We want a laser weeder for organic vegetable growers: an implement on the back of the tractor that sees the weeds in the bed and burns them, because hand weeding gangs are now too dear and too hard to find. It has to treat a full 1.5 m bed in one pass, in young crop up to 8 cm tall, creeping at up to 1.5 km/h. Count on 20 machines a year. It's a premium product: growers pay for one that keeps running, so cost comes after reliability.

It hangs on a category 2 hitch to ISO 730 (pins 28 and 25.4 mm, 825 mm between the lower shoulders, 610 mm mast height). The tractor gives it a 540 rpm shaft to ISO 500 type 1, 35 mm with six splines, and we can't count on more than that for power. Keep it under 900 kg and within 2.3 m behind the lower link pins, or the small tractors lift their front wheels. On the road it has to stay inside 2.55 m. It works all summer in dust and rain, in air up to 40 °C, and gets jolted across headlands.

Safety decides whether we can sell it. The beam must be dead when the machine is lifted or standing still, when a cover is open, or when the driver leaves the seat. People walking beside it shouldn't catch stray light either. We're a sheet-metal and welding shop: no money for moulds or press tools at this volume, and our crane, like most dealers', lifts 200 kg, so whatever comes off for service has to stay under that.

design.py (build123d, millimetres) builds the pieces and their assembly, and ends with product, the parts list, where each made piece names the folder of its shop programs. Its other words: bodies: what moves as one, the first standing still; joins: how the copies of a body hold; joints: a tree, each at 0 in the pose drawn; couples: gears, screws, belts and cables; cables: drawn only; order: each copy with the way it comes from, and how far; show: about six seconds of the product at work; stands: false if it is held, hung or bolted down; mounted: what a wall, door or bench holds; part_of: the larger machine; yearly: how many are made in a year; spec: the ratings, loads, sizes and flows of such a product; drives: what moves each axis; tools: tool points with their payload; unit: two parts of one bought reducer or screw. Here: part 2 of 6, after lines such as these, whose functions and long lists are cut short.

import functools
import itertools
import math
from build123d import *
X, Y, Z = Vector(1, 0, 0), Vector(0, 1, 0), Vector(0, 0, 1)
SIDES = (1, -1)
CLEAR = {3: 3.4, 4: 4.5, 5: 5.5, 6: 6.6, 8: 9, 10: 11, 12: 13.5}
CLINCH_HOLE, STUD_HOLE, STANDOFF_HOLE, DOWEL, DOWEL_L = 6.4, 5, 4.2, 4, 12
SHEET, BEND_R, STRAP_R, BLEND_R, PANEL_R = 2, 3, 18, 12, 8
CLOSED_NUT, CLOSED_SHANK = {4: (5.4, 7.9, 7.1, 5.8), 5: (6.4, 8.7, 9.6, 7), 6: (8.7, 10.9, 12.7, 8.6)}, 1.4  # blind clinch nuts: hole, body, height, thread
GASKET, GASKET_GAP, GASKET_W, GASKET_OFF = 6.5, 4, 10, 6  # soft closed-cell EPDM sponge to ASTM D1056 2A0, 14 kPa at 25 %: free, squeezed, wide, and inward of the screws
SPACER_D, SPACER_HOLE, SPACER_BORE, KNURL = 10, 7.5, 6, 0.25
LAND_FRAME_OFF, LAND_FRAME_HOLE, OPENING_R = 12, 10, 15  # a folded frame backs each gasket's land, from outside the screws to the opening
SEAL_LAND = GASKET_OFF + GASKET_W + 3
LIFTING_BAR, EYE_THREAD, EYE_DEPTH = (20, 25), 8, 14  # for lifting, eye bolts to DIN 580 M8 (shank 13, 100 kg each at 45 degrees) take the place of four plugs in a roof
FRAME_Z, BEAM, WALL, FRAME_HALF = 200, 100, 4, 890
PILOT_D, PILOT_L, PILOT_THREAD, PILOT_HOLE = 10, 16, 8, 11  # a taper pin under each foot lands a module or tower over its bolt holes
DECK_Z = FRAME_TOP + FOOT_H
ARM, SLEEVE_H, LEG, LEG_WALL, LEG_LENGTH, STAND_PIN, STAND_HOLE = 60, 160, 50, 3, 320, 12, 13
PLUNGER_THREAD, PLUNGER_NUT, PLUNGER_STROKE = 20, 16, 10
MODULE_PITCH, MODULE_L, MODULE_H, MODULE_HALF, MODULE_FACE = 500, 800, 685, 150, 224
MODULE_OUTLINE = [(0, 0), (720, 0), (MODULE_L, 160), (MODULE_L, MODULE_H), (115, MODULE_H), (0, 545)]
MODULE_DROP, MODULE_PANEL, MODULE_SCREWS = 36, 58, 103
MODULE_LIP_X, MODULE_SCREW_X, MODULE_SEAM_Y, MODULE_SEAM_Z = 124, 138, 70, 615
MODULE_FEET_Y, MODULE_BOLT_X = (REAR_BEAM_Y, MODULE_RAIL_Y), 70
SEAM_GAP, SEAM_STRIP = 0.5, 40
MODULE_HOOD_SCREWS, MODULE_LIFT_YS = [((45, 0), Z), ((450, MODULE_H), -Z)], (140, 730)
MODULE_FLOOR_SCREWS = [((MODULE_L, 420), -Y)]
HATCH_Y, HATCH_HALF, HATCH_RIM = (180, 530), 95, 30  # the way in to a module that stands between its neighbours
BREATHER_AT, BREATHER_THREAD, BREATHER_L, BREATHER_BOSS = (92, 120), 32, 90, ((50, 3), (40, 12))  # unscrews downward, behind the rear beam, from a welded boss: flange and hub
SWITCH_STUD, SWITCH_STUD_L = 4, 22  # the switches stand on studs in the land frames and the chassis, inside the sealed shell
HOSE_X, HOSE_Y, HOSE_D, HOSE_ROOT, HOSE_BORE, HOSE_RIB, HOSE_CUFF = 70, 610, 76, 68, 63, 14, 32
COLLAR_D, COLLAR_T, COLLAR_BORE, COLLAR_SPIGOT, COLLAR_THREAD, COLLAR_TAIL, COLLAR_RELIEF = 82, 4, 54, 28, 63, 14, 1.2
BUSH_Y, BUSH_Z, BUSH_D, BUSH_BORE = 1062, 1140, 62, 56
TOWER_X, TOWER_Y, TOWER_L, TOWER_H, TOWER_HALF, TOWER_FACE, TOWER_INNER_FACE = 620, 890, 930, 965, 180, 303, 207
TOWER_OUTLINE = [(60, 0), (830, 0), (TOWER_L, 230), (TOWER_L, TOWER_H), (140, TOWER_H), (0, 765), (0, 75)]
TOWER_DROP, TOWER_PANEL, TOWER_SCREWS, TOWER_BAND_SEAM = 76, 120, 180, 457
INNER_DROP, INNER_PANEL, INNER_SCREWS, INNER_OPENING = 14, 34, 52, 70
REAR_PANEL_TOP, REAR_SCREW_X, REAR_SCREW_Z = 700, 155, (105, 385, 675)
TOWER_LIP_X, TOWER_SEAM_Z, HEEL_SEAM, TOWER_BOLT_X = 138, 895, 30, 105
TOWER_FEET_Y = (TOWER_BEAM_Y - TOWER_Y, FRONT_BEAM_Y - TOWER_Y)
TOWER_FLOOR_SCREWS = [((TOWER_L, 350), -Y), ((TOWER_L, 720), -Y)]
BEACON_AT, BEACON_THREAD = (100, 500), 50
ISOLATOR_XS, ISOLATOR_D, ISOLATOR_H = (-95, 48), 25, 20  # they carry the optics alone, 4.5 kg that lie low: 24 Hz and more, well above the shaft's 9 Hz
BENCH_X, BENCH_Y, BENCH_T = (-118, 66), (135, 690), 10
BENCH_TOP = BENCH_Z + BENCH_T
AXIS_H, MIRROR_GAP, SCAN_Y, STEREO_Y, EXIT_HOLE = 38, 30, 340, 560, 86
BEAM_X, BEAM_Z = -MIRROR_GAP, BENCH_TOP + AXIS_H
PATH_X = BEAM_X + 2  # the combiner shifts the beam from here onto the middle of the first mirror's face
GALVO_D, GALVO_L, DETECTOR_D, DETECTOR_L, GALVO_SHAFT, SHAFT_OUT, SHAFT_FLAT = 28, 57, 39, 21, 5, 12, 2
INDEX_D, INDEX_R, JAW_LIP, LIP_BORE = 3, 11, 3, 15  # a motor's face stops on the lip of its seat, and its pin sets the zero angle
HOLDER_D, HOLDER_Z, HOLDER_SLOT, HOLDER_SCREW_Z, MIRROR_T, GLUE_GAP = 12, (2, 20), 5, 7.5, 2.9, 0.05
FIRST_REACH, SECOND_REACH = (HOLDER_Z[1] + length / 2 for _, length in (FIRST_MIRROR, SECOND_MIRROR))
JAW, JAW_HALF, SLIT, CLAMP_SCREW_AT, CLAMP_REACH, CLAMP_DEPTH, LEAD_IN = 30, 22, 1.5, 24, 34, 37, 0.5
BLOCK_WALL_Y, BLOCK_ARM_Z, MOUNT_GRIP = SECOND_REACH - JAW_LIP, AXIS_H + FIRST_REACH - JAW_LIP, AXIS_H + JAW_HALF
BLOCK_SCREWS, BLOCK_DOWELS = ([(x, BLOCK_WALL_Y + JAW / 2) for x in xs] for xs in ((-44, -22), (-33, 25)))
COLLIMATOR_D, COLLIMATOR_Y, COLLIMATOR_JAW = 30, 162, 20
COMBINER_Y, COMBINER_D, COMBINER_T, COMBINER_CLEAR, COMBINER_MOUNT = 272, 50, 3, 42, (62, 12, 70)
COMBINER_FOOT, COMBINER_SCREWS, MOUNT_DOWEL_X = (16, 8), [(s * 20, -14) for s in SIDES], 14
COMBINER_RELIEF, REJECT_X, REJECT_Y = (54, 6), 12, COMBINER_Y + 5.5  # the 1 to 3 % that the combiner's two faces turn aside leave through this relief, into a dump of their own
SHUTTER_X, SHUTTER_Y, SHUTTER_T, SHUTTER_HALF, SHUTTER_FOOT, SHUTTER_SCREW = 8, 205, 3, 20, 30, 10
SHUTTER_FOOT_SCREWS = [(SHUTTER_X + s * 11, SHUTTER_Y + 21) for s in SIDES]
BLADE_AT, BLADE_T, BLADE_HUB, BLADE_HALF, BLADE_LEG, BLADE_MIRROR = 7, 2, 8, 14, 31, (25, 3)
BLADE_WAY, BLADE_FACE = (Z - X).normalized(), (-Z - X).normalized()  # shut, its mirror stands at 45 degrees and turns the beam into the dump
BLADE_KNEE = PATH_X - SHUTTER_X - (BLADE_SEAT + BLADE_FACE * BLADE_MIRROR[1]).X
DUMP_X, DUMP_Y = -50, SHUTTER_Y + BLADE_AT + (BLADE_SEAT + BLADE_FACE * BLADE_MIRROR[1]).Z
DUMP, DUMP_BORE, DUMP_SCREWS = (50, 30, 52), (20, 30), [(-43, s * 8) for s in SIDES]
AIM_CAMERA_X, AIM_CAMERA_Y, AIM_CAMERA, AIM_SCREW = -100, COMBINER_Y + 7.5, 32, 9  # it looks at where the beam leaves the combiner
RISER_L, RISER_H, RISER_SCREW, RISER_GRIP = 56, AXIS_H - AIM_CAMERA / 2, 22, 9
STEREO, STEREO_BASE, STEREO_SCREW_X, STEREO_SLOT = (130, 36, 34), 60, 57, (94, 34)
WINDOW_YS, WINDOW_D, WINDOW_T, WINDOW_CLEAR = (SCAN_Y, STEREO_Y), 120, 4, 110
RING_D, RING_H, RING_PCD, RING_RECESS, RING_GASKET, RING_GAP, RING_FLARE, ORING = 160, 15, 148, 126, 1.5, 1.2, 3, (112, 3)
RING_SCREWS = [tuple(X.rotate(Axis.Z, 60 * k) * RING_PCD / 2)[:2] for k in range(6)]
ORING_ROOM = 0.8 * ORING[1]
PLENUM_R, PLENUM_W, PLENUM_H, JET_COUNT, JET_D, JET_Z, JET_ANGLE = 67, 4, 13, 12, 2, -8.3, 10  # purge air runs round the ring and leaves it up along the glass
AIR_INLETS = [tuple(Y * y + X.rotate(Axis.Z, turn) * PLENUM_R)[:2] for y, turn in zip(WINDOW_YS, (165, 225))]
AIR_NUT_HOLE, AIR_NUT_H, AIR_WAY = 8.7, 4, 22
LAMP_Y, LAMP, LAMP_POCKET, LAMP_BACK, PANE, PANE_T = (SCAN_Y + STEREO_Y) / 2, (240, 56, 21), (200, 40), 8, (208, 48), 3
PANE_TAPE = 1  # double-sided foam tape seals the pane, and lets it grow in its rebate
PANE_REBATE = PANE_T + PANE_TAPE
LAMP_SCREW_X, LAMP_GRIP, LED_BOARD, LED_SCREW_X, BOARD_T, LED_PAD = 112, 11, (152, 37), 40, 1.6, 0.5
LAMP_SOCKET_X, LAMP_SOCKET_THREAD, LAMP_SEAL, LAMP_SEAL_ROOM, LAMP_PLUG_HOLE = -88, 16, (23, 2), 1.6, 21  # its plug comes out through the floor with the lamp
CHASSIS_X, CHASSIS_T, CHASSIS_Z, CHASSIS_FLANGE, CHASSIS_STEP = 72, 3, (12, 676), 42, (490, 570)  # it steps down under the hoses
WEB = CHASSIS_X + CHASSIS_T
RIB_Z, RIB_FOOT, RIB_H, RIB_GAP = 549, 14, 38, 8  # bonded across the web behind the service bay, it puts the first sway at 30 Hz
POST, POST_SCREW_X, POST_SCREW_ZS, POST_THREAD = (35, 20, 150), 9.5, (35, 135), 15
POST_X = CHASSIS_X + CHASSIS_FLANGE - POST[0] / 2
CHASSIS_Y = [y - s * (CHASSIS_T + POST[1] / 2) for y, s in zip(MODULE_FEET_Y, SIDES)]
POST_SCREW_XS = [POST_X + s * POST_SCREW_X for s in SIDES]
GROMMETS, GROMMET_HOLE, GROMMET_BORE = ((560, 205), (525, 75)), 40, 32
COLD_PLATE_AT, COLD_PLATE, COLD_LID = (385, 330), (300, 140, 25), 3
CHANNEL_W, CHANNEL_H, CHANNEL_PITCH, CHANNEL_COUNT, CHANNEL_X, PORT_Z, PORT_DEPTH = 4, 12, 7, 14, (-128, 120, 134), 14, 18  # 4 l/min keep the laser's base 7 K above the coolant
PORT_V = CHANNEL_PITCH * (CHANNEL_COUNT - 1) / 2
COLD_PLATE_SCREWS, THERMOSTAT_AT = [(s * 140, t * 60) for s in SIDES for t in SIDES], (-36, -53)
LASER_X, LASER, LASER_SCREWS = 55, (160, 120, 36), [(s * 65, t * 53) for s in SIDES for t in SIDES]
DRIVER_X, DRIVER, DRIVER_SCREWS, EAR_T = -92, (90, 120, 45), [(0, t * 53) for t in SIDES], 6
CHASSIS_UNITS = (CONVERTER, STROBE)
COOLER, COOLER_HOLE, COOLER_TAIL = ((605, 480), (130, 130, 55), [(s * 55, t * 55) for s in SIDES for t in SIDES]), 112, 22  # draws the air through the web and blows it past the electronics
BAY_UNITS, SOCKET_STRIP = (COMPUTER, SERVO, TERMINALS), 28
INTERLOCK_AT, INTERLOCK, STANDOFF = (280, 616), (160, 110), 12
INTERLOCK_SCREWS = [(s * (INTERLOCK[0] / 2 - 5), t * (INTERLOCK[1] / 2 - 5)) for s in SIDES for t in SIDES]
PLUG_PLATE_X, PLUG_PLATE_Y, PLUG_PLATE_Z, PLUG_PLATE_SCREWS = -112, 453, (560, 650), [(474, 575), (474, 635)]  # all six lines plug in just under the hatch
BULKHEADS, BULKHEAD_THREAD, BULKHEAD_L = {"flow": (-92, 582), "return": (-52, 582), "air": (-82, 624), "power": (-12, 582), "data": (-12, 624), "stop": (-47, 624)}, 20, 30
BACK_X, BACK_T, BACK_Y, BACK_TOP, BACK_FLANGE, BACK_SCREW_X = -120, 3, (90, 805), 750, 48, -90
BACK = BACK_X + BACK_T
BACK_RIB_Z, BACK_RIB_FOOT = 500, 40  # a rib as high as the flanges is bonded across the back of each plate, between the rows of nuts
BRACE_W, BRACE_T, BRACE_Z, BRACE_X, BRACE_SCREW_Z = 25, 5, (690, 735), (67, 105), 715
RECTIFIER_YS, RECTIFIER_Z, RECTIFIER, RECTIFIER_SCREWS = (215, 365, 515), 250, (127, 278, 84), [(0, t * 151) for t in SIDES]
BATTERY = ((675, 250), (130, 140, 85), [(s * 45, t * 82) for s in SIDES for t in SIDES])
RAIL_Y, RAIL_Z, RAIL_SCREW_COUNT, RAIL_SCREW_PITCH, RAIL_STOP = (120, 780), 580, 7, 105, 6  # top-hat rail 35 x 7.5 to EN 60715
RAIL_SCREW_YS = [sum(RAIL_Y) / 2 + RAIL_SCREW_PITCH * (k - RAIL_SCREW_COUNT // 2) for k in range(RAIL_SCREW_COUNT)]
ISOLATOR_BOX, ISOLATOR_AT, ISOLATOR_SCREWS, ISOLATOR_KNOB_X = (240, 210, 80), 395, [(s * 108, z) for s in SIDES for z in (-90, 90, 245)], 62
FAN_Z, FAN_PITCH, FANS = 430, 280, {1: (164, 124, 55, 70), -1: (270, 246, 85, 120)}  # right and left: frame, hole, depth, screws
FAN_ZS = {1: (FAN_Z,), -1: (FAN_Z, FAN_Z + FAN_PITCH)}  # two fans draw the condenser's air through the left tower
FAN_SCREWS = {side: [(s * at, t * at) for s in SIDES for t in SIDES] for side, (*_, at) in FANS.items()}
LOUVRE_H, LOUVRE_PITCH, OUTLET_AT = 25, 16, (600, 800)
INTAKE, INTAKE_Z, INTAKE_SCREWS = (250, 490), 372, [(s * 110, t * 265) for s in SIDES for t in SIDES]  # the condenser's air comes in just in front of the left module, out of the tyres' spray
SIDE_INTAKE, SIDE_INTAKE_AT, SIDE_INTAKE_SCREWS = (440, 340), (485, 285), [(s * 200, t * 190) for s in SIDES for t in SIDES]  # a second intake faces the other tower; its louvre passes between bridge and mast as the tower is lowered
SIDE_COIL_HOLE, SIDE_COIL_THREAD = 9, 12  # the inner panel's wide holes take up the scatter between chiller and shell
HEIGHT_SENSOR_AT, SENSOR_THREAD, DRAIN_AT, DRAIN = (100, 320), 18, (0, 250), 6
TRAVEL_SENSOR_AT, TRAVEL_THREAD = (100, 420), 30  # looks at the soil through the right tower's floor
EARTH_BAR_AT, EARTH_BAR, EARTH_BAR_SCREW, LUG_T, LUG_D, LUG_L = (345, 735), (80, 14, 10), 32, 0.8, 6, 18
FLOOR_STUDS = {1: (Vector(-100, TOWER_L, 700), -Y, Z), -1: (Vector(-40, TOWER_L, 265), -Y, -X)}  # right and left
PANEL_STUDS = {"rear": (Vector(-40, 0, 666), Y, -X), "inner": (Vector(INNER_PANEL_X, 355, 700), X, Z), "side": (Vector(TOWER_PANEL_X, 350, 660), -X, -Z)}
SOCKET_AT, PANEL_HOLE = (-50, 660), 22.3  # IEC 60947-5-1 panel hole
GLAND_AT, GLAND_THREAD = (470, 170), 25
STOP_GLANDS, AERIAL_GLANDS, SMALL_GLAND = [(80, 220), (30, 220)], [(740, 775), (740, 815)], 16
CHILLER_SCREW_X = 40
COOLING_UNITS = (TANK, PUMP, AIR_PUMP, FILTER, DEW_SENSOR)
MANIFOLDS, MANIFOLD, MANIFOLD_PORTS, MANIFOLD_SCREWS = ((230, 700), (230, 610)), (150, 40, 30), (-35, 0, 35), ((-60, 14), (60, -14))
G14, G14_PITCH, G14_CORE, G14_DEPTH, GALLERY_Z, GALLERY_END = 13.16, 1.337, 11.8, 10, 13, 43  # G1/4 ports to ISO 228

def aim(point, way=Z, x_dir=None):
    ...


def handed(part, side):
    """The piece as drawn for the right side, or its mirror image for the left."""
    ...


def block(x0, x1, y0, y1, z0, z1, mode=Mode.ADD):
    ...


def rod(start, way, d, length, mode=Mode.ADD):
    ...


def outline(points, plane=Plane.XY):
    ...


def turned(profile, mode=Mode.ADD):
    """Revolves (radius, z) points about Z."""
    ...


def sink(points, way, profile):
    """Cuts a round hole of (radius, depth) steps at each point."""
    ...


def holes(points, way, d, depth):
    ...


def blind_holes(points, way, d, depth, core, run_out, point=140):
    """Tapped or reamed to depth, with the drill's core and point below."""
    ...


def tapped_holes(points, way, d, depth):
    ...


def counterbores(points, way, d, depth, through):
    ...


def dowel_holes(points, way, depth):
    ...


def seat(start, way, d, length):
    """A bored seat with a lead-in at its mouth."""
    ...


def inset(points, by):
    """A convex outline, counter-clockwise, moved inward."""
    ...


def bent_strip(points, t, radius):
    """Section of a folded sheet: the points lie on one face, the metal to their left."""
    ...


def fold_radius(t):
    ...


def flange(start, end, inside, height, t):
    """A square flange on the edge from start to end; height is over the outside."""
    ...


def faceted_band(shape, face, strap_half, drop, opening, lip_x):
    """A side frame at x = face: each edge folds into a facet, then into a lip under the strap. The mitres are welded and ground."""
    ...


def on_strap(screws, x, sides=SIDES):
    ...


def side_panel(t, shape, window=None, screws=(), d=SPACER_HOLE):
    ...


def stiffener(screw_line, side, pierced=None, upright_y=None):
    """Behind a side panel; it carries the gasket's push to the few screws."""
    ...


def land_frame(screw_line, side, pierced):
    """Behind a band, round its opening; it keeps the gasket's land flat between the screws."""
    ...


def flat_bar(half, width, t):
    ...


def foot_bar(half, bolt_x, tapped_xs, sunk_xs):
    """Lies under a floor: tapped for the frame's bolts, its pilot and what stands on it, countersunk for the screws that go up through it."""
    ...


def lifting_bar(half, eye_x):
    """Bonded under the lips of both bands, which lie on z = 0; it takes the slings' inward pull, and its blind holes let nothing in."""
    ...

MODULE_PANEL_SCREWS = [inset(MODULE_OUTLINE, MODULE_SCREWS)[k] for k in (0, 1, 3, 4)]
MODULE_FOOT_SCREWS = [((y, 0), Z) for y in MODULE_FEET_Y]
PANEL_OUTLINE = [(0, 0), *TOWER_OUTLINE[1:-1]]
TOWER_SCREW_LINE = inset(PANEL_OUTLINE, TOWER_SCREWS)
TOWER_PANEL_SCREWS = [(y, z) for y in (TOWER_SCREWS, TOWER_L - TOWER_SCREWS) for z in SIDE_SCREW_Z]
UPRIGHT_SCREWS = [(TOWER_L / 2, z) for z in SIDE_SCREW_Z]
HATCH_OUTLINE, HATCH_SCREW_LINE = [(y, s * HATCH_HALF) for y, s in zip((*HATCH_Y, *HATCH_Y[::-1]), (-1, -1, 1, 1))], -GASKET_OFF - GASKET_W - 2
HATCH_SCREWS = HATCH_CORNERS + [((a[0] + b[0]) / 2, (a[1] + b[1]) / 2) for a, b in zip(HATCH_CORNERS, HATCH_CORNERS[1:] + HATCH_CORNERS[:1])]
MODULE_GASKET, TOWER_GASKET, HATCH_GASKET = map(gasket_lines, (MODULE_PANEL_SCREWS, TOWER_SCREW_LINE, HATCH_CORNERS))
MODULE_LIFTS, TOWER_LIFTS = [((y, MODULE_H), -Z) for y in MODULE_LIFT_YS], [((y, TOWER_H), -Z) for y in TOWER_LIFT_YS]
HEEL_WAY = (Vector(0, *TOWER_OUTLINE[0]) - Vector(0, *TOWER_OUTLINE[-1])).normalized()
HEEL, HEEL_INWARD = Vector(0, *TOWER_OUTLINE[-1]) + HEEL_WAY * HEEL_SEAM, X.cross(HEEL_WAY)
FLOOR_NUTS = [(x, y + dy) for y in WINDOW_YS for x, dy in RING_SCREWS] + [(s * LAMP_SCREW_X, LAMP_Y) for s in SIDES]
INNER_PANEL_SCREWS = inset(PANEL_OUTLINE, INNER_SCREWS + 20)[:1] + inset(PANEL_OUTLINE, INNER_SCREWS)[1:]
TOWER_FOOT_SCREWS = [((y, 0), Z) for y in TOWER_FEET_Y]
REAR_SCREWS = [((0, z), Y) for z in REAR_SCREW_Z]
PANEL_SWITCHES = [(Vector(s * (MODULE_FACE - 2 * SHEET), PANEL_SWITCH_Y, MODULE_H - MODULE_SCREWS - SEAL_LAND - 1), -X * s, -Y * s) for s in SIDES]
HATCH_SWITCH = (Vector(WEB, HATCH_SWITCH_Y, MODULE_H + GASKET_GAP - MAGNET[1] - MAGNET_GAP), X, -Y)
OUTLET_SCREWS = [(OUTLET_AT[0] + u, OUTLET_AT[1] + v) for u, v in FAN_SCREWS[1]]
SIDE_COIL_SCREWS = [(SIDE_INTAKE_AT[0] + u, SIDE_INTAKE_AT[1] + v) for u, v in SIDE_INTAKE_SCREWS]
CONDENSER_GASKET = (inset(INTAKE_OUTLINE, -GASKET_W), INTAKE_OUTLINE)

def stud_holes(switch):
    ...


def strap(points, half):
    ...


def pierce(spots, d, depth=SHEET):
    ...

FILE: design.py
def make_module_hood():
    with BuildPart() as hood:
        strap([(MODULE_L, MODULE_SEAM_Z + SEAM_GAP), *MODULE_OUTLINE[3:], (0, 0), (MODULE_SEAM_Y - SEAM_GAP, 0)], MODULE_HALF)
        holes([(s * HOSE_X, HOSE_Y, MODULE_H) for s in SIDES], -Z, COLLAR_THREAD + 0.5, SHEET)
        pierce(on_strap(MODULE_HOOD_SCREWS, MODULE_SCREW_X), CLEAR[6])
        pierce(on_strap(MODULE_LIFTS, MODULE_SCREW_X), CLEAR[EYE_THREAD])
        with BuildSketch(Plane.XY.offset(MODULE_H)), Locations((0, sum(HATCH_Y) / 2)):
            RectangleRounded(2 * HATCH_HALF, HATCH_Y[1] - HATCH_Y[0], OPENING_R)
        extrude(amount=-SHEET, mode=Mode.SUBTRACT)
        holes([(x, y, MODULE_H) for y, x in HATCH_SCREWS], -Z, CLOSED_NUT[5][0], SHEET)
    return hood.part


def make_module_floor():
    with BuildPart() as floor:
        strap([(MODULE_SEAM_Y, 0), *MODULE_OUTLINE[1:3], (MODULE_L, MODULE_SEAM_Z)], MODULE_HALF)
        holes([(x, y) for x in (*ISOLATOR_XS, *POST_SCREW_XS) for y in MODULE_FEET_Y], Z, CLEAR[6], SHEET)
        holes([(0, y) for y in WINDOW_YS], Z, WINDOW_CLEAR, SHEET)
        holes(FLOOR_NUTS, Z, CLOSED_NUT[4][0], SHEET)
        holes([BREATHER_AT], Z, BREATHER_THREAD + 0.5, SHEET)
        holes([(LAMP_SOCKET_X, LAMP_Y)], Z, LAMP_PLUG_HOLE, SHEET)
        holes(AIR_INLETS, Z, AIR_NUT_HOLE, SHEET)
        pierce(on_strap(MODULE_FLOOR_SCREWS + MODULE_FOOT_SCREWS, MODULE_SCREW_X), CLEAR[6])
    return floor.part


def make_module_seam_strip():
    return flat_bar(MODULE_LIP_X - 2, SEAM_STRIP, SHEET)


@functools.cache
def make_right_module_band():
    with BuildPart() as band:
        add(faceted_band(MODULE_OUTLINE, MODULE_FACE, MODULE_HALF, MODULE_DROP, inset(MODULE_PANEL_SCREWS, SEAL_LAND), MODULE_LIP_X))
        pierce(on_strap(MODULE_HOOD_SCREWS + MODULE_FLOOR_SCREWS + MODULE_FOOT_SCREWS, MODULE_SCREW_X, (1,)), CLOSED_NUT[6][0], 2 * SHEET)
        pierce(on_strap(MODULE_LIFTS, MODULE_SCREW_X, (1,)), CLEAR[EYE_THREAD], 2 * SHEET)
        holes([(MODULE_FACE, y, z) for y, z in MODULE_PANEL_SCREWS], -X, CLINCH_HOLE, SHEET)
    return band.part


def make_left_module_band():
    return handed(make_right_module_band(), -1)


def make_module_panel():
    return side_panel(SHEET, inset(MODULE_OUTLINE, MODULE_PANEL), screws=MODULE_PANEL_SCREWS)


def make_right_module_stiffener():
    return stiffener(MODULE_PANEL_SCREWS, 1)


def make_left_module_stiffener():
    return stiffener(MODULE_PANEL_SCREWS, -1)


def module_land_frame(side):
    return land_frame(MODULE_PANEL_SCREWS, side, {LAND_FRAME_HOLE: MODULE_PANEL_SCREWS, SWITCH_STUD: stud_holes(PANEL_SWITCHES[0])})


def make_right_module_land_frame():
    return module_land_frame(1)


def make_left_module_land_frame():
    return module_land_frame(-1)


def make_module_lifting_bar():
    return lifting_bar(MODULE_HALF, MODULE_SCREW_X)


def make_module_gasket():
    return side_panel(GASKET, *MODULE_GASKET)


def make_hatch():
    return side_panel(SHEET, inset(HATCH_OUTLINE, -HATCH_RIM), screws=HATCH_SCREWS)


def make_hatch_gasket():
    return side_panel(GASKET, *HATCH_GASKET)


def make_module_foot():
    return foot_bar(MODULE_HALF, MODULE_BOLT_X, ISOLATOR_XS, (MODULE_SCREW_X, -MODULE_SCREW_X, *POST_SCREW_XS))


def make_hose_collar():
    """A spigot for 63 mm hose on an M63 x 1.5 conduit thread (EN 60423)."""
    bore, spigot, thread = COLLAR_BORE / 2, HOSE_BORE / 2, COLLAR_THREAD / 2
    top = COLLAR_T + COLLAR_SPIGOT
    with BuildPart() as collar:
        turned([(bore + 1, -COLLAR_TAIL), (thread - 1, -COLLAR_TAIL), (thread, 1 - COLLAR_TAIL), (thread, -3), (thread - COLLAR_RELIEF, -3), (thread - COLLAR_RELIEF, 0), (COLLAR_D / 2, 0),
                (COLLAR_D / 2, COLLAR_T - 1), (COLLAR_D / 2 - 1, COLLAR_T), (spigot, COLLAR_T), (spigot, top - 3), (spigot - 1.5, top), (bore + 1, top), (bore, top - 1), (bore, 1 - COLLAR_TAIL)])
    return collar.part


# ---------------------------------------------------------------- Tower shell; at each seam of the strap the upper sheet laps over a strip that is welded to the lower one
# The rear and inner panels and the fixed seams are bedded in polyurethane, not drawn

def tower_hood(side):
    with BuildPart() as hood:
        strap([(TOWER_L, TOWER_SEAM_Z + SEAM_GAP), *TOWER_OUTLINE[3:6], (0, REAR_PANEL_TOP + SEAM_GAP)], TOWER_HALF)
        pierce(on_strap(TOWER_LIFTS, REAR_SCREW_X), CLEAR[EYE_THREAD])
        if side > 0:
            holes([(*BEACON_AT, TOWER_H)], -Z, BEACON_THREAD + 0.5, SHEET)
    return hood.part


def make_right_tower_hood():
    return tower_hood(1)


def make_left_tower_hood():
    return tower_hood(-1)

def tower_floor(side):
    with BuildPart() as floor:
        strap([(HEEL.Y, HEEL.Z), *TOWER_OUTLINE[:3], (TOWER_L, TOWER_SEAM_Z)], TOWER_HALF)
        pierce([FLOOR_STUDS[side][:2]], STUD_HOLE)
        pierce(on_strap(TOWER_FLOOR_SCREWS + TOWER_FOOT_SCREWS, REAR_SCREW_X), CLEAR[6])
        holes([(s * x, y) for s in SIDES for x in ((BACK_SCREW_X,) if side > 0 else (BACK_SCREW_X, CHILLER_SCREW_X)) for y in TOWER_FEET_Y], Z, CLEAR[6], SHEET)
        holes([(0, TOWER_L, z) for z in FAN_ZS[side]], -Y, FANS[side][1], SHEET)
        holes([(u, TOWER_L, z + v) for z in FAN_ZS[side] for u, v in FAN_SCREWS[side]], -Y, CLEAR[5], SHEET)
        holes([HEIGHT_SENSOR_AT], Z, SENSOR_THREAD + 0.5, SHEET)
        holes([DRAIN_AT], Z, DRAIN, SHEET)
        if side > 0:
            holes([(SOCKET_AT[0], TOWER_L, SOCKET_AT[1])], -Y, PANEL_HOLE, SHEET)
            holes(STOP_GLANDS, Z, SMALL_GLAND + 0.5, SHEET)
            holes([TRAVEL_SENSOR_AT], Z, TRAVEL_THREAD + 0.5, SHEET)
    return handed(floor.part, side)


def make_right_tower_floor():
    return tower_floor(1)


def make_left_tower_floor():
    return tower_floor(-1)


def rear_panel(side):
    hem = HEEL - HEEL_WAY * SEAM_GAP
    with BuildPart() as panel:
        strap([(0, REAR_PANEL_TOP), TOWER_OUTLINE[-1], (hem.Y, hem.Z)], TOWER_HALF)
        pierce(on_strap(REAR_SCREWS, REAR_SCREW_X), CLEAR[5])
        pierce([PANEL_STUDS["rear"][:2]], STUD_HOLE)
        if side > 0:
            holes([(x, 0, ISOLATOR_AT + z) for x, z in ISOLATOR_SCREWS], Y, CLEAR[5], SHEET)
            holes([(ISOLATOR_KNOB_X, 0, ISOLATOR_AT)], Y, PANEL_HOLE, SHEET)
        else:
            with BuildSketch(Plane.XZ), Locations((0, INTAKE_Z)):
                RectangleRounded(*INTAKE, PANEL_R)
            extrude(amount=-SHEET, mode=Mode.SUBTRACT)
            holes([(x, 0, INTAKE_Z + z) for x, z in INTAKE_SCREWS], Y, CLEAR[5], SHEET)
    return handed(panel.part, side)


def make_right_rear_panel():
    return rear_panel(1)


def make_left_rear_panel():
    return rear_panel(-1)


def make_condenser_gasket():
    """Closes the gap between the rear panel and the rear coil, so that no air passes round the fins."""
    return side_panel(GASKET, *CONDENSER_GASKET)


def tower_frame(face, drop, opening, screws):
    with BuildPart() as band:
        add(faceted_band(TOWER_OUTLINE, face, TOWER_HALF, drop, opening, TOWER_LIP_X))
        pierce(on_strap(TOWER_FLOOR_SCREWS + TOWER_FOOT_SCREWS, REAR_SCREW_X, (1,)), CLOSED_NUT[6][0], 2 * SHEET)
        pierce(on_strap(TOWER_LIFTS, REAR_SCREW_X, (1,)), CLEAR[EYE_THREAD], 2 * SHEET)
        pierce(on_strap(REAR_SCREWS, REAR_SCREW_X, (1,)), CLINCH_HOLE, 2 * SHEET)
        holes([(face, y, z) for y, z in screws], -X, CLINCH_HOLE, SHEET)
    return band.part


@functools.cache
def tower_band(keep):
    """The two halves are butt welded like the mitres, and ground flush on the gasket's land."""
    with BuildPart() as half:
        add(tower_frame(TOWER_FACE, TOWER_DROP, inset(TOWER_SCREW_LINE, SEAL_LAND), TOWER_PANEL_SCREWS))
        split(bisect_by=Plane.XY.offset(TOWER_BAND_SEAM), keep=keep)
    return half.part


def make_right_upper_band():
    return tower_band(Keep.TOP)


def make_right_lower_band():
    return tower_band(Keep.BOTTOM)


def make_left_upper_band():
    return handed(tower_band(Keep.TOP), -1)


def make_left_lower_band():
    return handed(tower_band(Keep.BOTTOM), -1)


INNER_WINDOW = inset(TOWER_OUTLINE, INNER_OPENING)[1:-1] + [(INNER_OPENING, 130), (130, INNER_OPENING)]


@functools.cache
def make_left_inner_band():
    return tower_frame(TOWER_INNER_FACE, INNER_DROP, INNER_WINDOW, INNER_PANEL_SCREWS)


def make_right_inner_band():
    return handed(make_left_inner_band(), -1)


def make_tower_panel():
    with BuildPart() as panel:
        add(side_panel(SHEET, inset(PANEL_OUTLINE, TOWER_PANEL), screws=TOWER_PANEL_SCREWS))
        holes([(-SHEET / 2, y, z) for y, z in UPRIGHT_SCREWS], X, CLEAR[5], SHEET)
        holes([(-SHEET / 2, *tuple(PANEL_STUDS["side"][0])[1:])], X, STUD_HOLE, SHEET)
    return panel.part


def make_right_tower_stiffener():
    return stiffener(TOWER_SCREW_LINE, 1, {CLINCH_HOLE: UPRIGHT_SCREWS}, TOWER_L / 2)


def make_left_tower_stiffener():
    return stiffener(TOWER_SCREW_LINE, -1, {CLINCH_HOLE: UPRIGHT_SCREWS}, TOWER_L / 2)


def make_right_tower_land_frame():
    return land_frame(TOWER_SCREW_LINE, 1, {LAND_FRAME_HOLE: TOWER_PANEL_SCREWS})


def make_left_tower_land_frame():
    return land_frame(TOWER_SCREW_LINE, -1, {LAND_FRAME_HOLE: TOWER_PANEL_SCREWS})


def make_tower_lifting_bar():
    return lifting_bar(TOWER_HALF, REAR_SCREW_X)


def make_tower_gasket():
    return side_panel(GASKET, *TOWER_GASKET)


def inner_panel(side):
    with BuildPart() as panel:
        add(side_panel(SHEET, inset(TOWER_OUTLINE, INNER_PANEL), screws=INNER_PANEL_SCREWS, d=CLEAR[5]))
        holes([(-SHEET / 2, BUSH_Y - TOWER_Y, BUSH_Z - DECK_Z)], X, BUSH_D, SHEET)
        holes([(-SHEET / 2, *tuple(PANEL_STUDS["inner"][0])[1:])], X, STUD_HOLE, SHEET)
        if side > 0:
            for d, points in ((GLAND_THREAD + 0.5, [GLAND_AT]), (SMALL_GLAND + 0.5, AERIAL_GLANDS), (FANS[1][1], [OUTLET_AT]), (CLINCH_HOLE, OUTLET_SCREWS)):
                holes([(-SHEET / 2, y, z) for y, z in points], X, d, SHEET)
        else:
            with BuildSketch(Plane.YZ), Locations(SIDE_INTAKE_AT):
                RectangleRounded(*SIDE_INTAKE, PANEL_R)
            extrude(amount=SHEET / 2, both=True, mode=Mode.SUBTRACT)
            holes([(-SHEET / 2, y, z) for y, z in SIDE_COIL_SCREWS], X, SIDE_COIL_HOLE, SHEET)
    return panel.part


def make_right_inner_panel():
    return inner_panel(1)


def make_left_inner_panel():
    return inner_panel(-1)


def make_tower_foot():
    return foot_bar(TOWER_HALF, TOWER_BOLT_X, [s * x for s in SIDES for x in (BACK_SCREW_X, CHILLER_SCREW_X)], (REAR_SCREW_X, -REAR_SCREW_X))


def make_tower_seam_strip():
    return flat_bar(TOWER_LIP_X - SEAM_GAP, SEAM_STRIP, SHEET)


def back_plate(x, ys, zs, t, height, foot):
    """An upright web at x with flanges toward +x: rear, front and, if wanted, foot."""
    set_back = t + fold_radius(t)
    y0, y1, z0, z1 = ys[0] + set_back, ys[1] - set_back, zs[0] + set_back * foot, zs[1]
    corners = [Vector(x + t, y, z) for y, z in ((y0, z0), (y0, z1), (y1, z1), (y1, z0))]
    block(x, x + t, y0, y1, z0, z1)
    for k in (0, 2, 3) if foot else (0, 2):
        flange(corners[k], corners[(k + 1) % 4], X, height, t)


def unit_screws(*units):
    return [(y + u, z + v) for (y, z), _, screws in units for u, v in screws]


RECTIFIERS = [((y, RECTIFIER_Z), RECTIFIER, RECTIFIER_SCREWS) for y in RECTIFIER_YS]
MANIFOLD_BOLTS = [(y + u, z + v) for y, z in MANIFOLDS for u, v in MANIFOLD_SCREWS]
RAIL_SCREWS, BRACE_SCREWS = [(y, RAIL_Z) for y in RAIL_SCREW_YS], [(y, BRACE_SCREW_Z) for y in TOWER_FEET_Y]
EARTH_BAR_SCREWS = [(EARTH_BAR_AT[0] + s * EARTH_BAR_SCREW, EARTH_BAR_AT[1]) for s in SIDES]
ELECTRICS_NUTS = unit_screws(*RECTIFIERS, BATTERY) + RAIL_SCREWS + BRACE_SCREWS + EARTH_BAR_SCREWS
COOLING_NUTS = unit_screws(*COOLING_UNITS) + MANIFOLD_BOLTS + BRACE_SCREWS + EARTH_BAR_SCREWS


def tower_plate(side, nuts):
    with BuildPart() as plate:
        back_plate(BACK_X, BACK_Y, (SHEET, BACK_TOP), BACK_T, BACK_FLANGE, True)
        holes([(BACK_SCREW_X, y, SHEET) for y in TOWER_FEET_Y], Z, CLEAR[6], BACK_T)
        holes([(BACK_X, y, z) for y, z in nuts], X, CLINCH_HOLE, BACK_T)
    return handed(plate.part, side)


def make_electrics_plate():
    return tower_plate(1, ELECTRICS_NUTS)


def make_cooling_plate():
    return tower_plate(-1, COOLING_NUTS)


def make_back_plate_rib():
    """Stands out toward -x from its foot on x = 0, and stiffens a back plate from end to end."""
    with BuildPart() as rib:
        section = bent_strip([(-BACK_FLANGE, 0), (0, 0), (0, BACK_RIB_FOOT)], BACK_T, fold_radius(BACK_T))
        extrude(Plane.XZ * section, amount=(BACK_Y[1] - BACK_Y[0]) / 2 - RIB_GAP, both=True)
    return rib.part


def make_plate_brace():
    """Stays the top of a back plate to the far side of the tower's foot."""
    (knee, top), (heel, toe) = BRACE_Z, BRACE_X
    with BuildPart() as brace:
        section = bent_strip([(BACK, top), (BACK, knee), (heel, SHEET), (toe, SHEET)], BRACE_T, fold_radius(BRACE_T))
        extrude(Plane.XZ * section, amount=BRACE_W / 2, both=True)
        holes([(BACK, 0, BRACE_SCREW_Z)], X, CLEAR[6], BRACE_T)
        holes([(-BACK_SCREW_X, 0, SHEET)], Z, CLEAR[6], BRACE_T)
    return brace.part


def make_manifold():
    """One G1/4 port in the end feeds three in the face."""
    length, width, height = MANIFOLD
    with BuildPart() as bar:
        block(-length / 2, length / 2, -width / 2, width / 2, 0, height)
        blind_holes([(-length / 2, 0, GALLERY_Z)], X, G14, G14_DEPTH, G14_CORE, length / 2 + GALLERY_END - G14_DEPTH)
        blind_holes([(x, 0, height) for x in MANIFOLD_PORTS], -Z, G14, G14_DEPTH, G14_CORE, height - GALLERY_Z - G14_DEPTH - 2)
        holes([(-u, v) for u, v in MANIFOLD_SCREWS], Z, CLEAR[5], height)
    return bar.part


# ---------------------------------------------------------------- Optics and chassis; mounts stand on z = 0 under the beam, and all are screwed down from above

COMBINER_WAY = (X + Y).normalized()
GALVOS = [((BEAM_X, SCAN_Y, BEAM_Z + FIRST_REACH), -Z, X - Y), ((0, SCAN_Y + SECOND_REACH, BEAM_Z), -Y, X + Z)]
MOUNTS = [(Vector(PATH_X, COLLIMATOR_Y), X), (Vector(PATH_X, COMBINER_Y), COMBINER_WAY)]
MOUNT_SCREWS = [(x, SCAN_Y + y) for x, y in BLOCK_SCREWS] + [(PATH_X + CLAMP_SCREW_AT, COLLIMATOR_Y)]
COMBINER_BOLTS = [tuple(Plane(*MOUNTS[1], Z).from_local_coords(p))[:2] for p in COMBINER_SCREWS]
DUMPS = [((DUMP_X, DUMP_Y, BENCH_TOP), Z, X), ((REJECT_X, REJECT_Y, BENCH_TOP), Z, -X)]
DUMP_BOLTS = [(at[0] + along.X * x, at[1] + y) for at, _, along in DUMPS for x, y in DUMP_SCREWS]
BENCH_DOWELS = [(x, SCAN_Y + y) for x, y in BLOCK_DOWELS] + [tuple(at + way * (s * MOUNT_DOWEL_X))[:2] for at, way in MOUNTS for s in SIDES]
AIM_SCREWS, RISER_SCREWS = ([(AIM_CAMERA_X, AIM_CAMERA_Y + s * y) for s in SIDES] for y in (AIM_SCREW, RISER_SCREW))
STEREO_SCREWS = [(s * STEREO_SCREW_X, STEREO_Y) for s in SIDES]
BENCH_THREADS = {5: MOUNT_SCREWS + COMBINER_BOLTS + DUMP_BOLTS, 4: SHUTTER_FOOT_SCREWS + RISER_SCREWS + STEREO_SCREWS}
ISOLATORS = [(x, y) for x in ISOLATOR_XS for y in MODULE_FEET_Y]


def make_optical_plate():
    with BuildPart() as plate:
        with BuildSketch():
            with Locations((sum(BENCH_X) / 2, sum(BENCH_Y) / 2)):
                RectangleRounded(BENCH_X[1] - BENCH_X[0], BENCH_Y[1] - BENCH_Y[0], 10)
            with Locations((0, STEREO_Y)):
                SlotOverall(*STEREO_SLOT, mode=Mode.SUBTRACT)
        extrude(amount=BENCH_T)
        holes([(0, SCAN_Y)], Z, EXIT_HOLE, BENCH_T)
        holes(AIR_INLETS, Z, AIR_WAY, BENCH_T)
        holes([(LAMP_SOCKET_X, LAMP_Y)], Z, LAMP_PLUG_HOLE + 5, BENCH_T)
        holes(ISOLATORS, Z, CLEAR[6], BENCH_T)
        for d, points in BENCH_THREADS.items():
            holes(points, Z, d, BENCH_T)
        dowel_holes([(x, y, BENCH_T) for x, y in BENCH_DOWELS], -Z, DOWEL_L / 2)
    return plate.part


def clamp_screw_hole(head, way):
    """Clear as far as the slit, tapped M5 beyond it."""
    tapped_holes([head], way, 5, CLAMP_DEPTH)
    holes([head], way, CLEAR[5], JAW_HALF)


def make_scanner_block():
    """Two split clamps at right angles; the origin lies under the second mirror."""
    rear, front, top = BLOCK_WALL_Y, BLOCK_WALL_Y + JAW, BLOCK_ARM_Z + JAW
    left, right, depth = BEAM_X - JAW_HALF, BEAM_X + JAW_HALF, JAW - JAW_LIP
    with BuildPart() as scanner:
        with BuildSketch(Plane.XZ.offset(-front)):
            Polygon((left, 0), (CLAMP_REACH, 0), (CLAMP_REACH, MOUNT_GRIP), (right, MOUNT_GRIP), (right, top), (left, top), align=None)
        extrude(amount=JAW)
        block(left, right, -CLAMP_REACH, rear, BLOCK_ARM_Z, top)
        for at, way, out in GALVOS:
            face = Vector(at) - Vector(0, SCAN_Y, BENCH_TOP)
            seat(face - way * depth, way, GALVO_D, depth)
            holes([face], way, LIP_BORE, JAW_LIP)
            holes([face - out.normalized() * INDEX_R], way, INDEX_D, JAW_LIP)
        block(BEAM_X - SLIT / 2, BEAM_X + SLIT / 2, -CLAMP_REACH, 0, BLOCK_ARM_Z, top, Mode.SUBTRACT)
        block(0, CLAMP_REACH, rear, front, AXIS_H - SLIT / 2, AXIS_H + SLIT / 2, Mode.SUBTRACT)
        clamp_screw_hole((left, -CLAMP_SCREW_AT, top - JAW / 2), X)
        clamp_screw_hole((CLAMP_SCREW_AT, rear + JAW / 2, MOUNT_GRIP), -Z)
        counterbores([(x, y, top) for x, y in BLOCK_SCREWS], -Z, 5, top - MOUNT_GRIP, top)
        dowel_holes(BLOCK_DOWELS, Z, 8)
    return scanner.part


def mount_dowels():
    dowel_holes([(s * MOUNT_DOWEL_X, 0) for s in SIDES], Z, 8)


def make_collimator_clamp():
    half = COLLIMATOR_JAW / 2
    with BuildPart() as clamp:
        block(-CLAMP_REACH, CLAMP_REACH, -half, half, 0, MOUNT_GRIP)
        seat((0, -half, AXIS_H), Y, COLLIMATOR_D, COLLIMATOR_JAW)
        block(-CLAMP_REACH, 0, -half, half, AXIS_H - SLIT / 2, AXIS_H + SLIT / 2, Mode.SUBTRACT)
        clamp_screw_hole((-CLAMP_SCREW_AT, 0, MOUNT_GRIP), -Z)
        holes([(CLAMP_SCREW_AT, 0)], Z, CLEAR[5], MOUNT_GRIP)
        mount_dowels()
    return clamp.part


def make_combiner_mount():
    (width, thick, height), (toe, sole) = COMBINER_MOUNT, COMBINER_FOOT
    with BuildPart() as mount:
        with BuildSketch(Plane.XZ) as face:
            Rectangle(width, height, align=(Align.CENTER, Align.MIN))
            chamfer(face.vertices().group_by(Axis.Y)[-1], 12)
        extrude(amount=thick / 2, both=True)
        block(-width / 2, width / 2, -thick / 2 - toe, -thick / 2, 0, sole)
        rod((0, thick / 2, AXIS_H), -Y, COMBINER_CLEAR, thick, Mode.SUBTRACT)
        seat((0, thick / 2, AXIS_H), -Y, COMBINER_D + 2, COMBINER_T)
        holes([(0, -thick / 2, AXIS_H)], Y, *COMBINER_RELIEF)
        holes(COMBINER_SCREWS, Z, CLEAR[5], sole)
        mount_dowels()
    return mount.part


def make_camera_riser():
    """Comes off with the aiming camera on it."""
    with BuildPart() as riser:
        Box(AIM_CAMERA, RISER_L, RISER_H, align=(Align.CENTER, Align.CENTER, Align.MIN))
        counterbores([(0, s * AIM_SCREW) for s in SIDES], Z, 4, RISER_H - RISER_GRIP, RISER_H)
        holes([(0, s * RISER_SCREW) for s in SIDES], Z, CLEAR[4], RISER_H)
    return riser.part


def make_beam_dump():
    """A black blind hole that takes the light off the shut blade or off the combiner and passes its heat to the optical plate; its mouth is x = 0."""
    (length, width, height), (d, depth) = DUMP, DUMP_BORE
    with BuildPart() as dump:
        block(-length, 0, -width / 2, width / 2, 0, height)
        sink([(0, 0, AXIS_H)], -X, [(d / 2, 0), (d / 2, depth), (0, depth + d / 2 / math.tan(math.radians(118 / 2)))])
        holes(DUMP_SCREWS, Z, CLEAR[5], height)
    return dump.part


def make_mirror_holder():
    """Sits on the flat of a galvanometer's shaft, against its collar; the mirror is bonded into the slot, down on its floor."""
    r, bore, (low, high), slot = HOLDER_D / 2, GALVO_SHAFT / 2, HOLDER_Z, MIRROR_T / 2 + GLUE_GAP
    with BuildPart() as holder:
        turned([(bore + 0.3, low), (r - LEAD_IN, low), (r, low + LEAD_IN), (r, high), (bore, high), (bore, low + 0.3)])
        block(-slot, slot, -r, r, high - HOLDER_SLOT, high, Mode.SUBTRACT)
        holes([(r, 0, HOLDER_SCREW_Z)], -X, 3, r)
    return holder.part


def make_shutter_bracket():
    with BuildPart() as bracket:
        section = bent_strip([(0, AXIS_H + SHUTTER_HALF), (0, 0), (SHUTTER_FOOT, 0)], SHUTTER_T, BEND_R + 1)
        extrude(Plane.YZ * section, amount=SHUTTER_HALF, both=True)
        holes([(0, 0, AXIS_H)], Y, 9, SHUTTER_T)
        holes([(0, 0, AXIS_H + s * SHUTTER_SCREW) for s in SIDES], Y, CLEAR[3], SHUTTER_T)
        holes([(x - SHUTTER_X, y - SHUTTER_Y) for x, y in SHUTTER_FOOT_SCREWS], Z, CLEAR[4], SHUTTER_T)
    return bracket.part


def make_shutter_blade():
    """Its hub lies on z = 0; the leg that carries the mirror is folded up by 45 degrees."""
    tip, waist = X * BLADE_KNEE + BLADE_WAY * BLADE_LEG, BLADE_KNEE + 5
    with BuildPart() as blade:
        extrude(Plane.XZ * bent_strip([(tip.X, tip.Z), (BLADE_KNEE, 0), (waist, 0)], BLADE_T, BEND_R), amount=BLADE_HALF, both=True)
        with BuildSketch():
            Polygon((waist, BLADE_HALF), (waist, -BLADE_HALF), (0, -BLADE_HUB), (0, BLADE_HUB), align=None)
            Circle(BLADE_HUB)
            with BuildSketch(mode=Mode.SUBTRACT):
                Circle(2.6)
                split(bisect_by=Plane.YZ.offset(SHAFT_FLAT + 0.1), keep=Keep.BOTTOM)
        extrude(amount=BLADE_T)
    return blade.part


def jet(k):
    """The mouth of a window ring's jet and its way outward, into the plenum."""
    turn = 360 * (k + 0.5) / JET_COUNT
    return Vector(WINDOW_CLEAR / 2, 0, JET_Z).rotate(Axis.Z, turn), X.rotate(Axis.Y, JET_ANGLE).rotate(Axis.Z, turn)


def make_window_ring():
    """Comes off from below with its window, which lies on an O-ring with its upper face on z = 0. The rim bears on the floor and so sets the gasket's squeeze."""
    r, glass, groove, clear = RING_D / 2, WINDOW_D / 2 + 0.25, ORING[0] / 2 + ORING[1] + 0.25, WINDOW_CLEAR / 2
    ledge, floor, under, recess = -WINDOW_T - 0.5, -WINDOW_T - ORING_ROOM, RING_GAP - RING_H, RING_RECESS / 2
    with BuildPart() as ring:
        turned([(clear + RING_FLARE, under), (r - 1, under), (r, under + 1), (r, RING_GAP), (recess, RING_GAP), (recess, 0), (glass + LEAD_IN, 0), (glass, -LEAD_IN),
                (glass, ledge), (groove, ledge), (groove, floor), (clear, floor), (clear, under + RING_FLARE)])
        with BuildSketch(Plane.XY.offset(RING_GAP)):
            Circle(PLENUM_R + PLENUM_W / 2)
            Circle(PLENUM_R - PLENUM_W / 2, mode=Mode.SUBTRACT)
        extrude(amount=-PLENUM_H, mode=Mode.SUBTRACT)
        for mouth, way in map(jet, range(JET_COUNT)):
            holes([mouth - way], way, JET_D, PLENUM_R - clear + 1)
        holes([(x, y, under) for x, y in RING_SCREWS], Z, CLEAR[4], RING_H)
    return ring.part


def make_window_gasket():
    with BuildPart() as gasket:
        with BuildSketch():
            Circle(RING_RECESS / 2 - 0.2)
            Circle(WINDOW_CLEAR / 2 + 1, mode=Mode.SUBTRACT)
        extrude(amount=RING_GASKET)
    return gasket.part

def make_lamp_body():
    """Heat sink and housing of the strobe; its back is z = 0."""
    length, width, height = LAMP
    with BuildPart() as body:
        with BuildSketch():
            RectangleRounded(length, width, 6)
        extrude(amount=height)
        with BuildSketch(Plane.XY.offset(height)):
            RectangleRounded(*LAMP_POCKET, 6)
        extrude(amount=LAMP_BACK - height, mode=Mode.SUBTRACT)
        with BuildSketch(Plane.XY.offset(height)):
            RectangleRounded(PANE[0] + 1, PANE[1] + 1, 6.5)
        extrude(amount=-PANE_REBATE, mode=Mode.SUBTRACT)
        tapped_holes([(s * LED_SCREW_X, 0, LAMP_BACK) for s in SIDES], -Z, 3, 5)
        holes([(LAMP_SOCKET_X, 0)], Z, LAMP_SOCKET_THREAD, LAMP_BACK)
        holes([(LAMP_SOCKET_X, 0)], Z, LAMP_SEAL[0] + 2 * LAMP_SEAL[1], LAMP_SEAL_ROOM)
        counterbores([(s * LAMP_SCREW_X, 0, height) for s in SIDES], -Z, 4, height - LAMP_GRIP, height)
    return body.part


def make_lamp_pane():
    with BuildPart() as pane:
        with BuildSketch():
            RectangleRounded(*PANE, 6)
        extrude(amount=PANE_T)
    return pane.part


def make_pane_tape():
    with BuildPart() as tape:
        with BuildSketch():
            RectangleRounded(*PANE, 6)
            RectangleRounded(*LAMP_POCKET, 6, mode=Mode.SUBTRACT)
        extrude(amount=PANE_TAPE)
    return tape.part


def circuit_board(size, screws, t=BOARD_T):
    with BuildPart() as board:
        with BuildSketch():
            Rectangle(*size)
            with Locations(*screws):
                Circle(1.6, mode=Mode.SUBTRACT)
        extrude(amount=t)
    return board.part


LED_SCREWS = [(s * LED_SCREW_X, 0) for s in SIDES]


def make_led_board():
    return circuit_board(LED_BOARD, LED_SCREWS)


def make_interlock_board():
    return circuit_board(INTERLOCK, INTERLOCK_SCREWS)


def make_chassis():
    with BuildPart() as chassis:
        back_plate(CHASSIS_X, CHASSIS_Y, CHASSIS_Z, CHASSIS_T, CHASSIS_FLANGE, False)
        block(CHASSIS_X, CHASSIS_X + CHASSIS_FLANGE, CHASSIS_STEP[0], CHASSIS_Y[1], CHASSIS_STEP[1], CHASSIS_Z[1], Mode.SUBTRACT)
        holes([(POST_X, CHASSIS_Y[0], SHEET + z) for z in POST_SCREW_ZS], Y, CLEAR[5], CHASSIS_Y[1] - CHASSIS_Y[0])
        for d, points in ((CLEAR[4], unit_screws(*CHASSIS_UNITS, COOLER)), (CLEAR[5], unit_screws((COLD_PLATE_AT, 0, COLD_PLATE_SCREWS)) + PLUG_PLATE_SCREWS), (CLINCH_HOLE, unit_screws(*BAY_UNITS)),
                          (STANDOFF_HOLE, unit_screws((INTERLOCK_AT, 0, INTERLOCK_SCREWS))), (SWITCH_STUD, stud_holes(HATCH_SWITCH)), (GROMMET_HOLE, GROMMETS), (COOLER_HOLE, [COOLER[0]])):
            holes([(CHASSIS_X, y, z) for y, z in points], X, d, CHASSIS_T)
    return chassis.part


def make_chassis_rib():
    start, end = CHASSIS_Y[0] + RIB_GAP, CHASSIS_Y[1] - RIB_GAP
    with BuildPart() as rib:
        section = bent_strip([(WEB, RIB_Z + RIB_FOOT), (WEB, RIB_Z), (WEB + RIB_H, RIB_Z)], SHEET, BEND_R)
        extrude(Plane.XZ.offset(-start) * section, amount=end - start, dir=Y)
    return rib.part


def make_chassis_post():
    """Is screwed through the floor to a foot, inside an end flange of the chassis, and takes its sway."""
    with BuildPart() as post:
        Box(*POST, align=(Align.CENTER, Align.CENTER, Align.MIN))
        tapped_holes([(s * POST_SCREW_X, 0) for s in SIDES], Z, 6, POST_THREAD)
        holes([(0, -POST[1] / 2, z) for z in POST_SCREW_ZS], Y, 5, POST[1])
    return post.part


def make_plug_plate():
    back, (low, high) = PLUG_PLATE_Y - CHASSIS_T, PLUG_PLATE_Z
    with BuildPart() as plate:
        section = bent_strip([(PLUG_PLATE_X, back), (CHASSIS_X, back), (CHASSIS_X, CHASSIS_STEP[0])], CHASSIS_T, fold_radius(CHASSIS_T))
        extrude(Plane.XY.offset(low) * section, amount=high - low, dir=Z)
        holes([(x, back, z) for x, z in BULKHEADS.values()], Y, BULKHEAD_THREAD + 0.5, CHASSIS_T)
        holes([(CHASSIS_X, y, z) for y, z in PLUG_PLATE_SCREWS], -X, CLINCH_HOLE, CHASSIS_T)
    return plate.part


def channel_path():
    """To and fro along the cold plate; both ends run on to the ports at +x, which is the rear."""
    (far, near, end), r = CHANNEL_X, CHANNEL_PITCH / 2
    xs = [end, *[near if k % 2 else far for k in range(CHANNEL_COUNT - 1)], end]
    with BuildLine() as path:
        for k, (start, stop) in enumerate(zip(xs, xs[1:])):
            y = CHANNEL_PITCH * k - PORT_V
            Line((start, y), (stop, y))
            if stop != end:
                ThreePointArc((stop, y), (stop + math.copysign(r, stop), y + r), (stop, y + 2 * r))
    return path.wire()


LASER_HOLES = [(LASER_X + u, v) for u, v in LASER_SCREWS] + [(DRIVER_X + u, v) for u, v in DRIVER_SCREWS]
COLD_PORTS = [(COLD_PLATE[0] / 2, s * PORT_V, PORT_Z) for s in (-1, 1)]


def make_cold_plate():
    """The channel is open toward z = 0, where the lid is brazed on."""
    length, width, thick = COLD_PLATE
    channel = Face(channel_path().offset_2d(CHANNEL_W / 2))
    with BuildPart() as plate:
        block(-length / 2, length / 2, -width / 2, width / 2, COLD_LID, thick)
        extrude(channel, amount=COLD_LID + CHANNEL_H, dir=Z, mode=Mode.SUBTRACT)
        blind_holes(COLD_PORTS, -X, G14, G14_DEPTH, G14_CORE, PORT_DEPTH - G14_DEPTH, 118)
        holes(COLD_PLATE_SCREWS, Z, 5, thick)
        tapped_holes([(x, y, thick) for x, y in [*LASER_HOLES, THERMOSTAT_AT]], -Z, 4, 12)
    return plate.part


def make_cold_plate_lid():
    with BuildPart() as lid:
        add(flat_bar(COLD_PLATE[0] / 2, COLD_PLATE[1], COLD_LID))
        holes(COLD_PLATE_SCREWS, Z, CLEAR[5], COLD_LID)
    return lid.part


# ---------------------------------------------------------------- Standard parts

def hexagon(across_flats, z0, z1, mode=Mode.ADD):
    r = across_flats / 3 ** 0.5
    extrude(outline([(r * math.cos(k * math.pi / 3), r * math.sin(k * math.pi / 3)) for k in range(6)], Plane.XY.offset(z0)), amount=z1 - z0, dir=Z, mode=mode)


def shank(d, length):
    return [(0, -length), (d / 2 - 0.4, -length), (d / 2, 0.4 - length), (d / 2, 0)]


@functools.cache
def cap_screw(d, length):
    head, key = {3: (5.5, 2.5), 4: (7, 3), 5: (8.5, 4), 6: (10, 5), 8: (13, 6), 10: (16, 8)}[d]
    with BuildPart() as screw:
        turned([*shank(d, length), (head / 2, 0), (head / 2, d), (0, d)])
        hexagon(key, 0.45 * d, d, Mode.SUBTRACT)
    return screw.part


@functools.cache
def button_screw(d, length):
    head, key = {4: (7.6, 2.5), 5: (9.5, 3), 6: (10.5, 4), 8: (14, 5)}[d]
    with BuildPart() as screw:
        turned([*shank(d, length), (head / 2, 0), (head / 2, 0.1 * d), (0.4 * head, 0.35 * d), (0.65 * key, 0.55 * d), (0, 0.55 * d)])
        hexagon(key, 0.2 * d, d, Mode.SUBTRACT)
    return screw.part


@functools.cache
def sunk_screw(d, length):
    head = 2.24 * d
    with BuildPart() as screw:
        turned([*shank(d, length)[:3], (d / 2, (d - head) / 2), (head / 2, 0), (0, 0)])
        hexagon(2 * d / 3, -0.4 * d, 0, Mode.SUBTRACT)
    return screw.part


def hexagon_bolt(d, length, across_flats, head):
    with BuildPart() as bolt:
        turned([*shank(d, length), (0, 0)])
        hexagon(across_flats, 0, head)
    return bolt.part


@functools.cache
def nut(d, across_flats, height):
    with BuildPart() as hexagon_nut:
        hexagon(across_flats, 0, height)
        holes([(0, 0)], Z, d, height)
    return hexagon_nut.part


def insert_nut(d, across_flats, hexagon_height, height):
    with BuildPart() as locking:
        add(nut(d, across_flats, hexagon_height))
        turned([(d / 2, hexagon_height), (0.47 * across_flats, hexagon_height), (0.4 * across_flats, height), (d / 2, height)])
    return locking.part


def round_part(*profile):
    with BuildPart() as part:
        turned(profile)
    return part.part


def ring(bore, d, z0, z1):
    return round_part((bore / 2, z0), (d / 2, z0), (d / 2, z1), (bore / 2, z1))


def open_nut(d, hole, body, height):
    """A self-clinching nut, tapped through."""
    return round_part((d / 2, -0.9), (hole / 2, -0.9), (hole / 2, 0), (body / 2, 0), (body / 2, height), (d / 2, height))


def knurl(hole, z, length, teeth=16):
    """A shank whose teeth cut into the wall of a hole of that size."""
    star = [tuple(X.rotate(Axis.Z, 180 * k / teeth) * (hole / 2 + KNURL * (k % 2)))[:2] for k in range(2 * teeth)]
    extrude(outline(star, Plane.XY.offset(z)), amount=length, dir=Z)


def closed_nut(d):
    """A clinch nut with a closed end, so that its hole lets nothing in."""
    hole, body, height, depth = CLOSED_NUT[d]
    with BuildPart() as blind:
        rod((0, 0, 0), Z, body, height)
        knurl(hole, -CLOSED_SHANK, CLOSED_SHANK)
        holes([(0, 0, -CLOSED_SHANK)], Z, d, depth)
    return blind.part


def make_spacer():
    """Stands under a panel's screw and sets the gasket's squeeze."""
    with BuildPart() as spacer:
        rod((0, 0, 0), Z, SPACER_D, GASKET_GAP)
        knurl(SPACER_HOLE, GASKET_GAP, CLOSED_SHANK)
        holes([(0, 0)], Z, SPACER_BORE, GASKET_GAP + CLOSED_SHANK)
    return spacer.part


def clinch_stud(d, length):
    """Its head is pressed flush with the sheet, and coated with it if that is painted."""
    return round_part((0, 0), (d / 2, 0), (d / 2, length - 0.6), (d / 2 - 0.6, length), (0, length))


def make_earth_lug():
    with BuildPart() as lug:
        rod((0, 0, 0), Z, 10, LUG_T)
        block(0, LUG_L / 2 + 1, -2, 2, 0, LUG_T)
        rod((LUG_L / 2 - 1, 0, LUG_D / 2 + 0.1), X, LUG_D, LUG_L / 2 + 1)
        holes([(0, 0)], Z, 5.3, LUG_T)
    return lug.part


def make_earth_bar():
    with BuildPart() as bar:
        Box(*EARTH_BAR, align=(Align.CENTER, Align.CENTER, Align.MIN))
        holes([(s * EARTH_BAR_SCREW, 0) for s in SIDES], Z, CLEAR[5], EARTH_BAR[2])
    return bar.part


def o_ring(bore, cord):
    with BuildPart() as seal:
        Torus((bore + cord) / 2, cord / 2)
    return seal.part


def make_pilot():
    """Screwed into a foot; its nose points to +z."""
    r = PILOT_D / 2
    with BuildPart() as pin:
        turned([*shank(PILOT_THREAD, 12), (r, 0), (r, WALL + 1), (r / 2, PILOT_L), (0, PILOT_L)])
        hexagon(3, PILOT_L - 4, PILOT_L, Mode.SUBTRACT)
    return pin.part


def hitch_pin(d, grip_to, cross_hole):
    """Head on z = 0, shank toward -z, with a hole for its linch pin."""
    with BuildPart() as pin:
        turned([(0, -grip_to - 18), (d / 2 - 3, -grip_to - 18), (d / 2, -grip_to - 12), (d / 2, 0), (d / 2 + 4, 0), (d / 2 + 4, 10), (0, 10)])
        holes([(-d / 2, 0, -grip_to)], X, cross_hole, d)
    return pin.part


def linch_pin(d, length):
    with BuildPart() as pin:
        turned([*shank(d, length), (0.7 * d, 0), (0.7 * d, d), (0, d)])
        with Locations(aim((0, 0, 2.5 * d), X)):
            Torus(2 * d, 0.16 * d)
    return pin.part


def make_stand_pin():
    r, tip = STAND_PIN / 2 - 0.03, -PLUNGER_NUT - WALL - PLUNGER_STROKE + 1
    return round_part((0, tip), (r - 1, tip), (r, tip + 1), (r, 20), (9, 20), (9, 28), (16, 34), (16, 42), (0, 44))
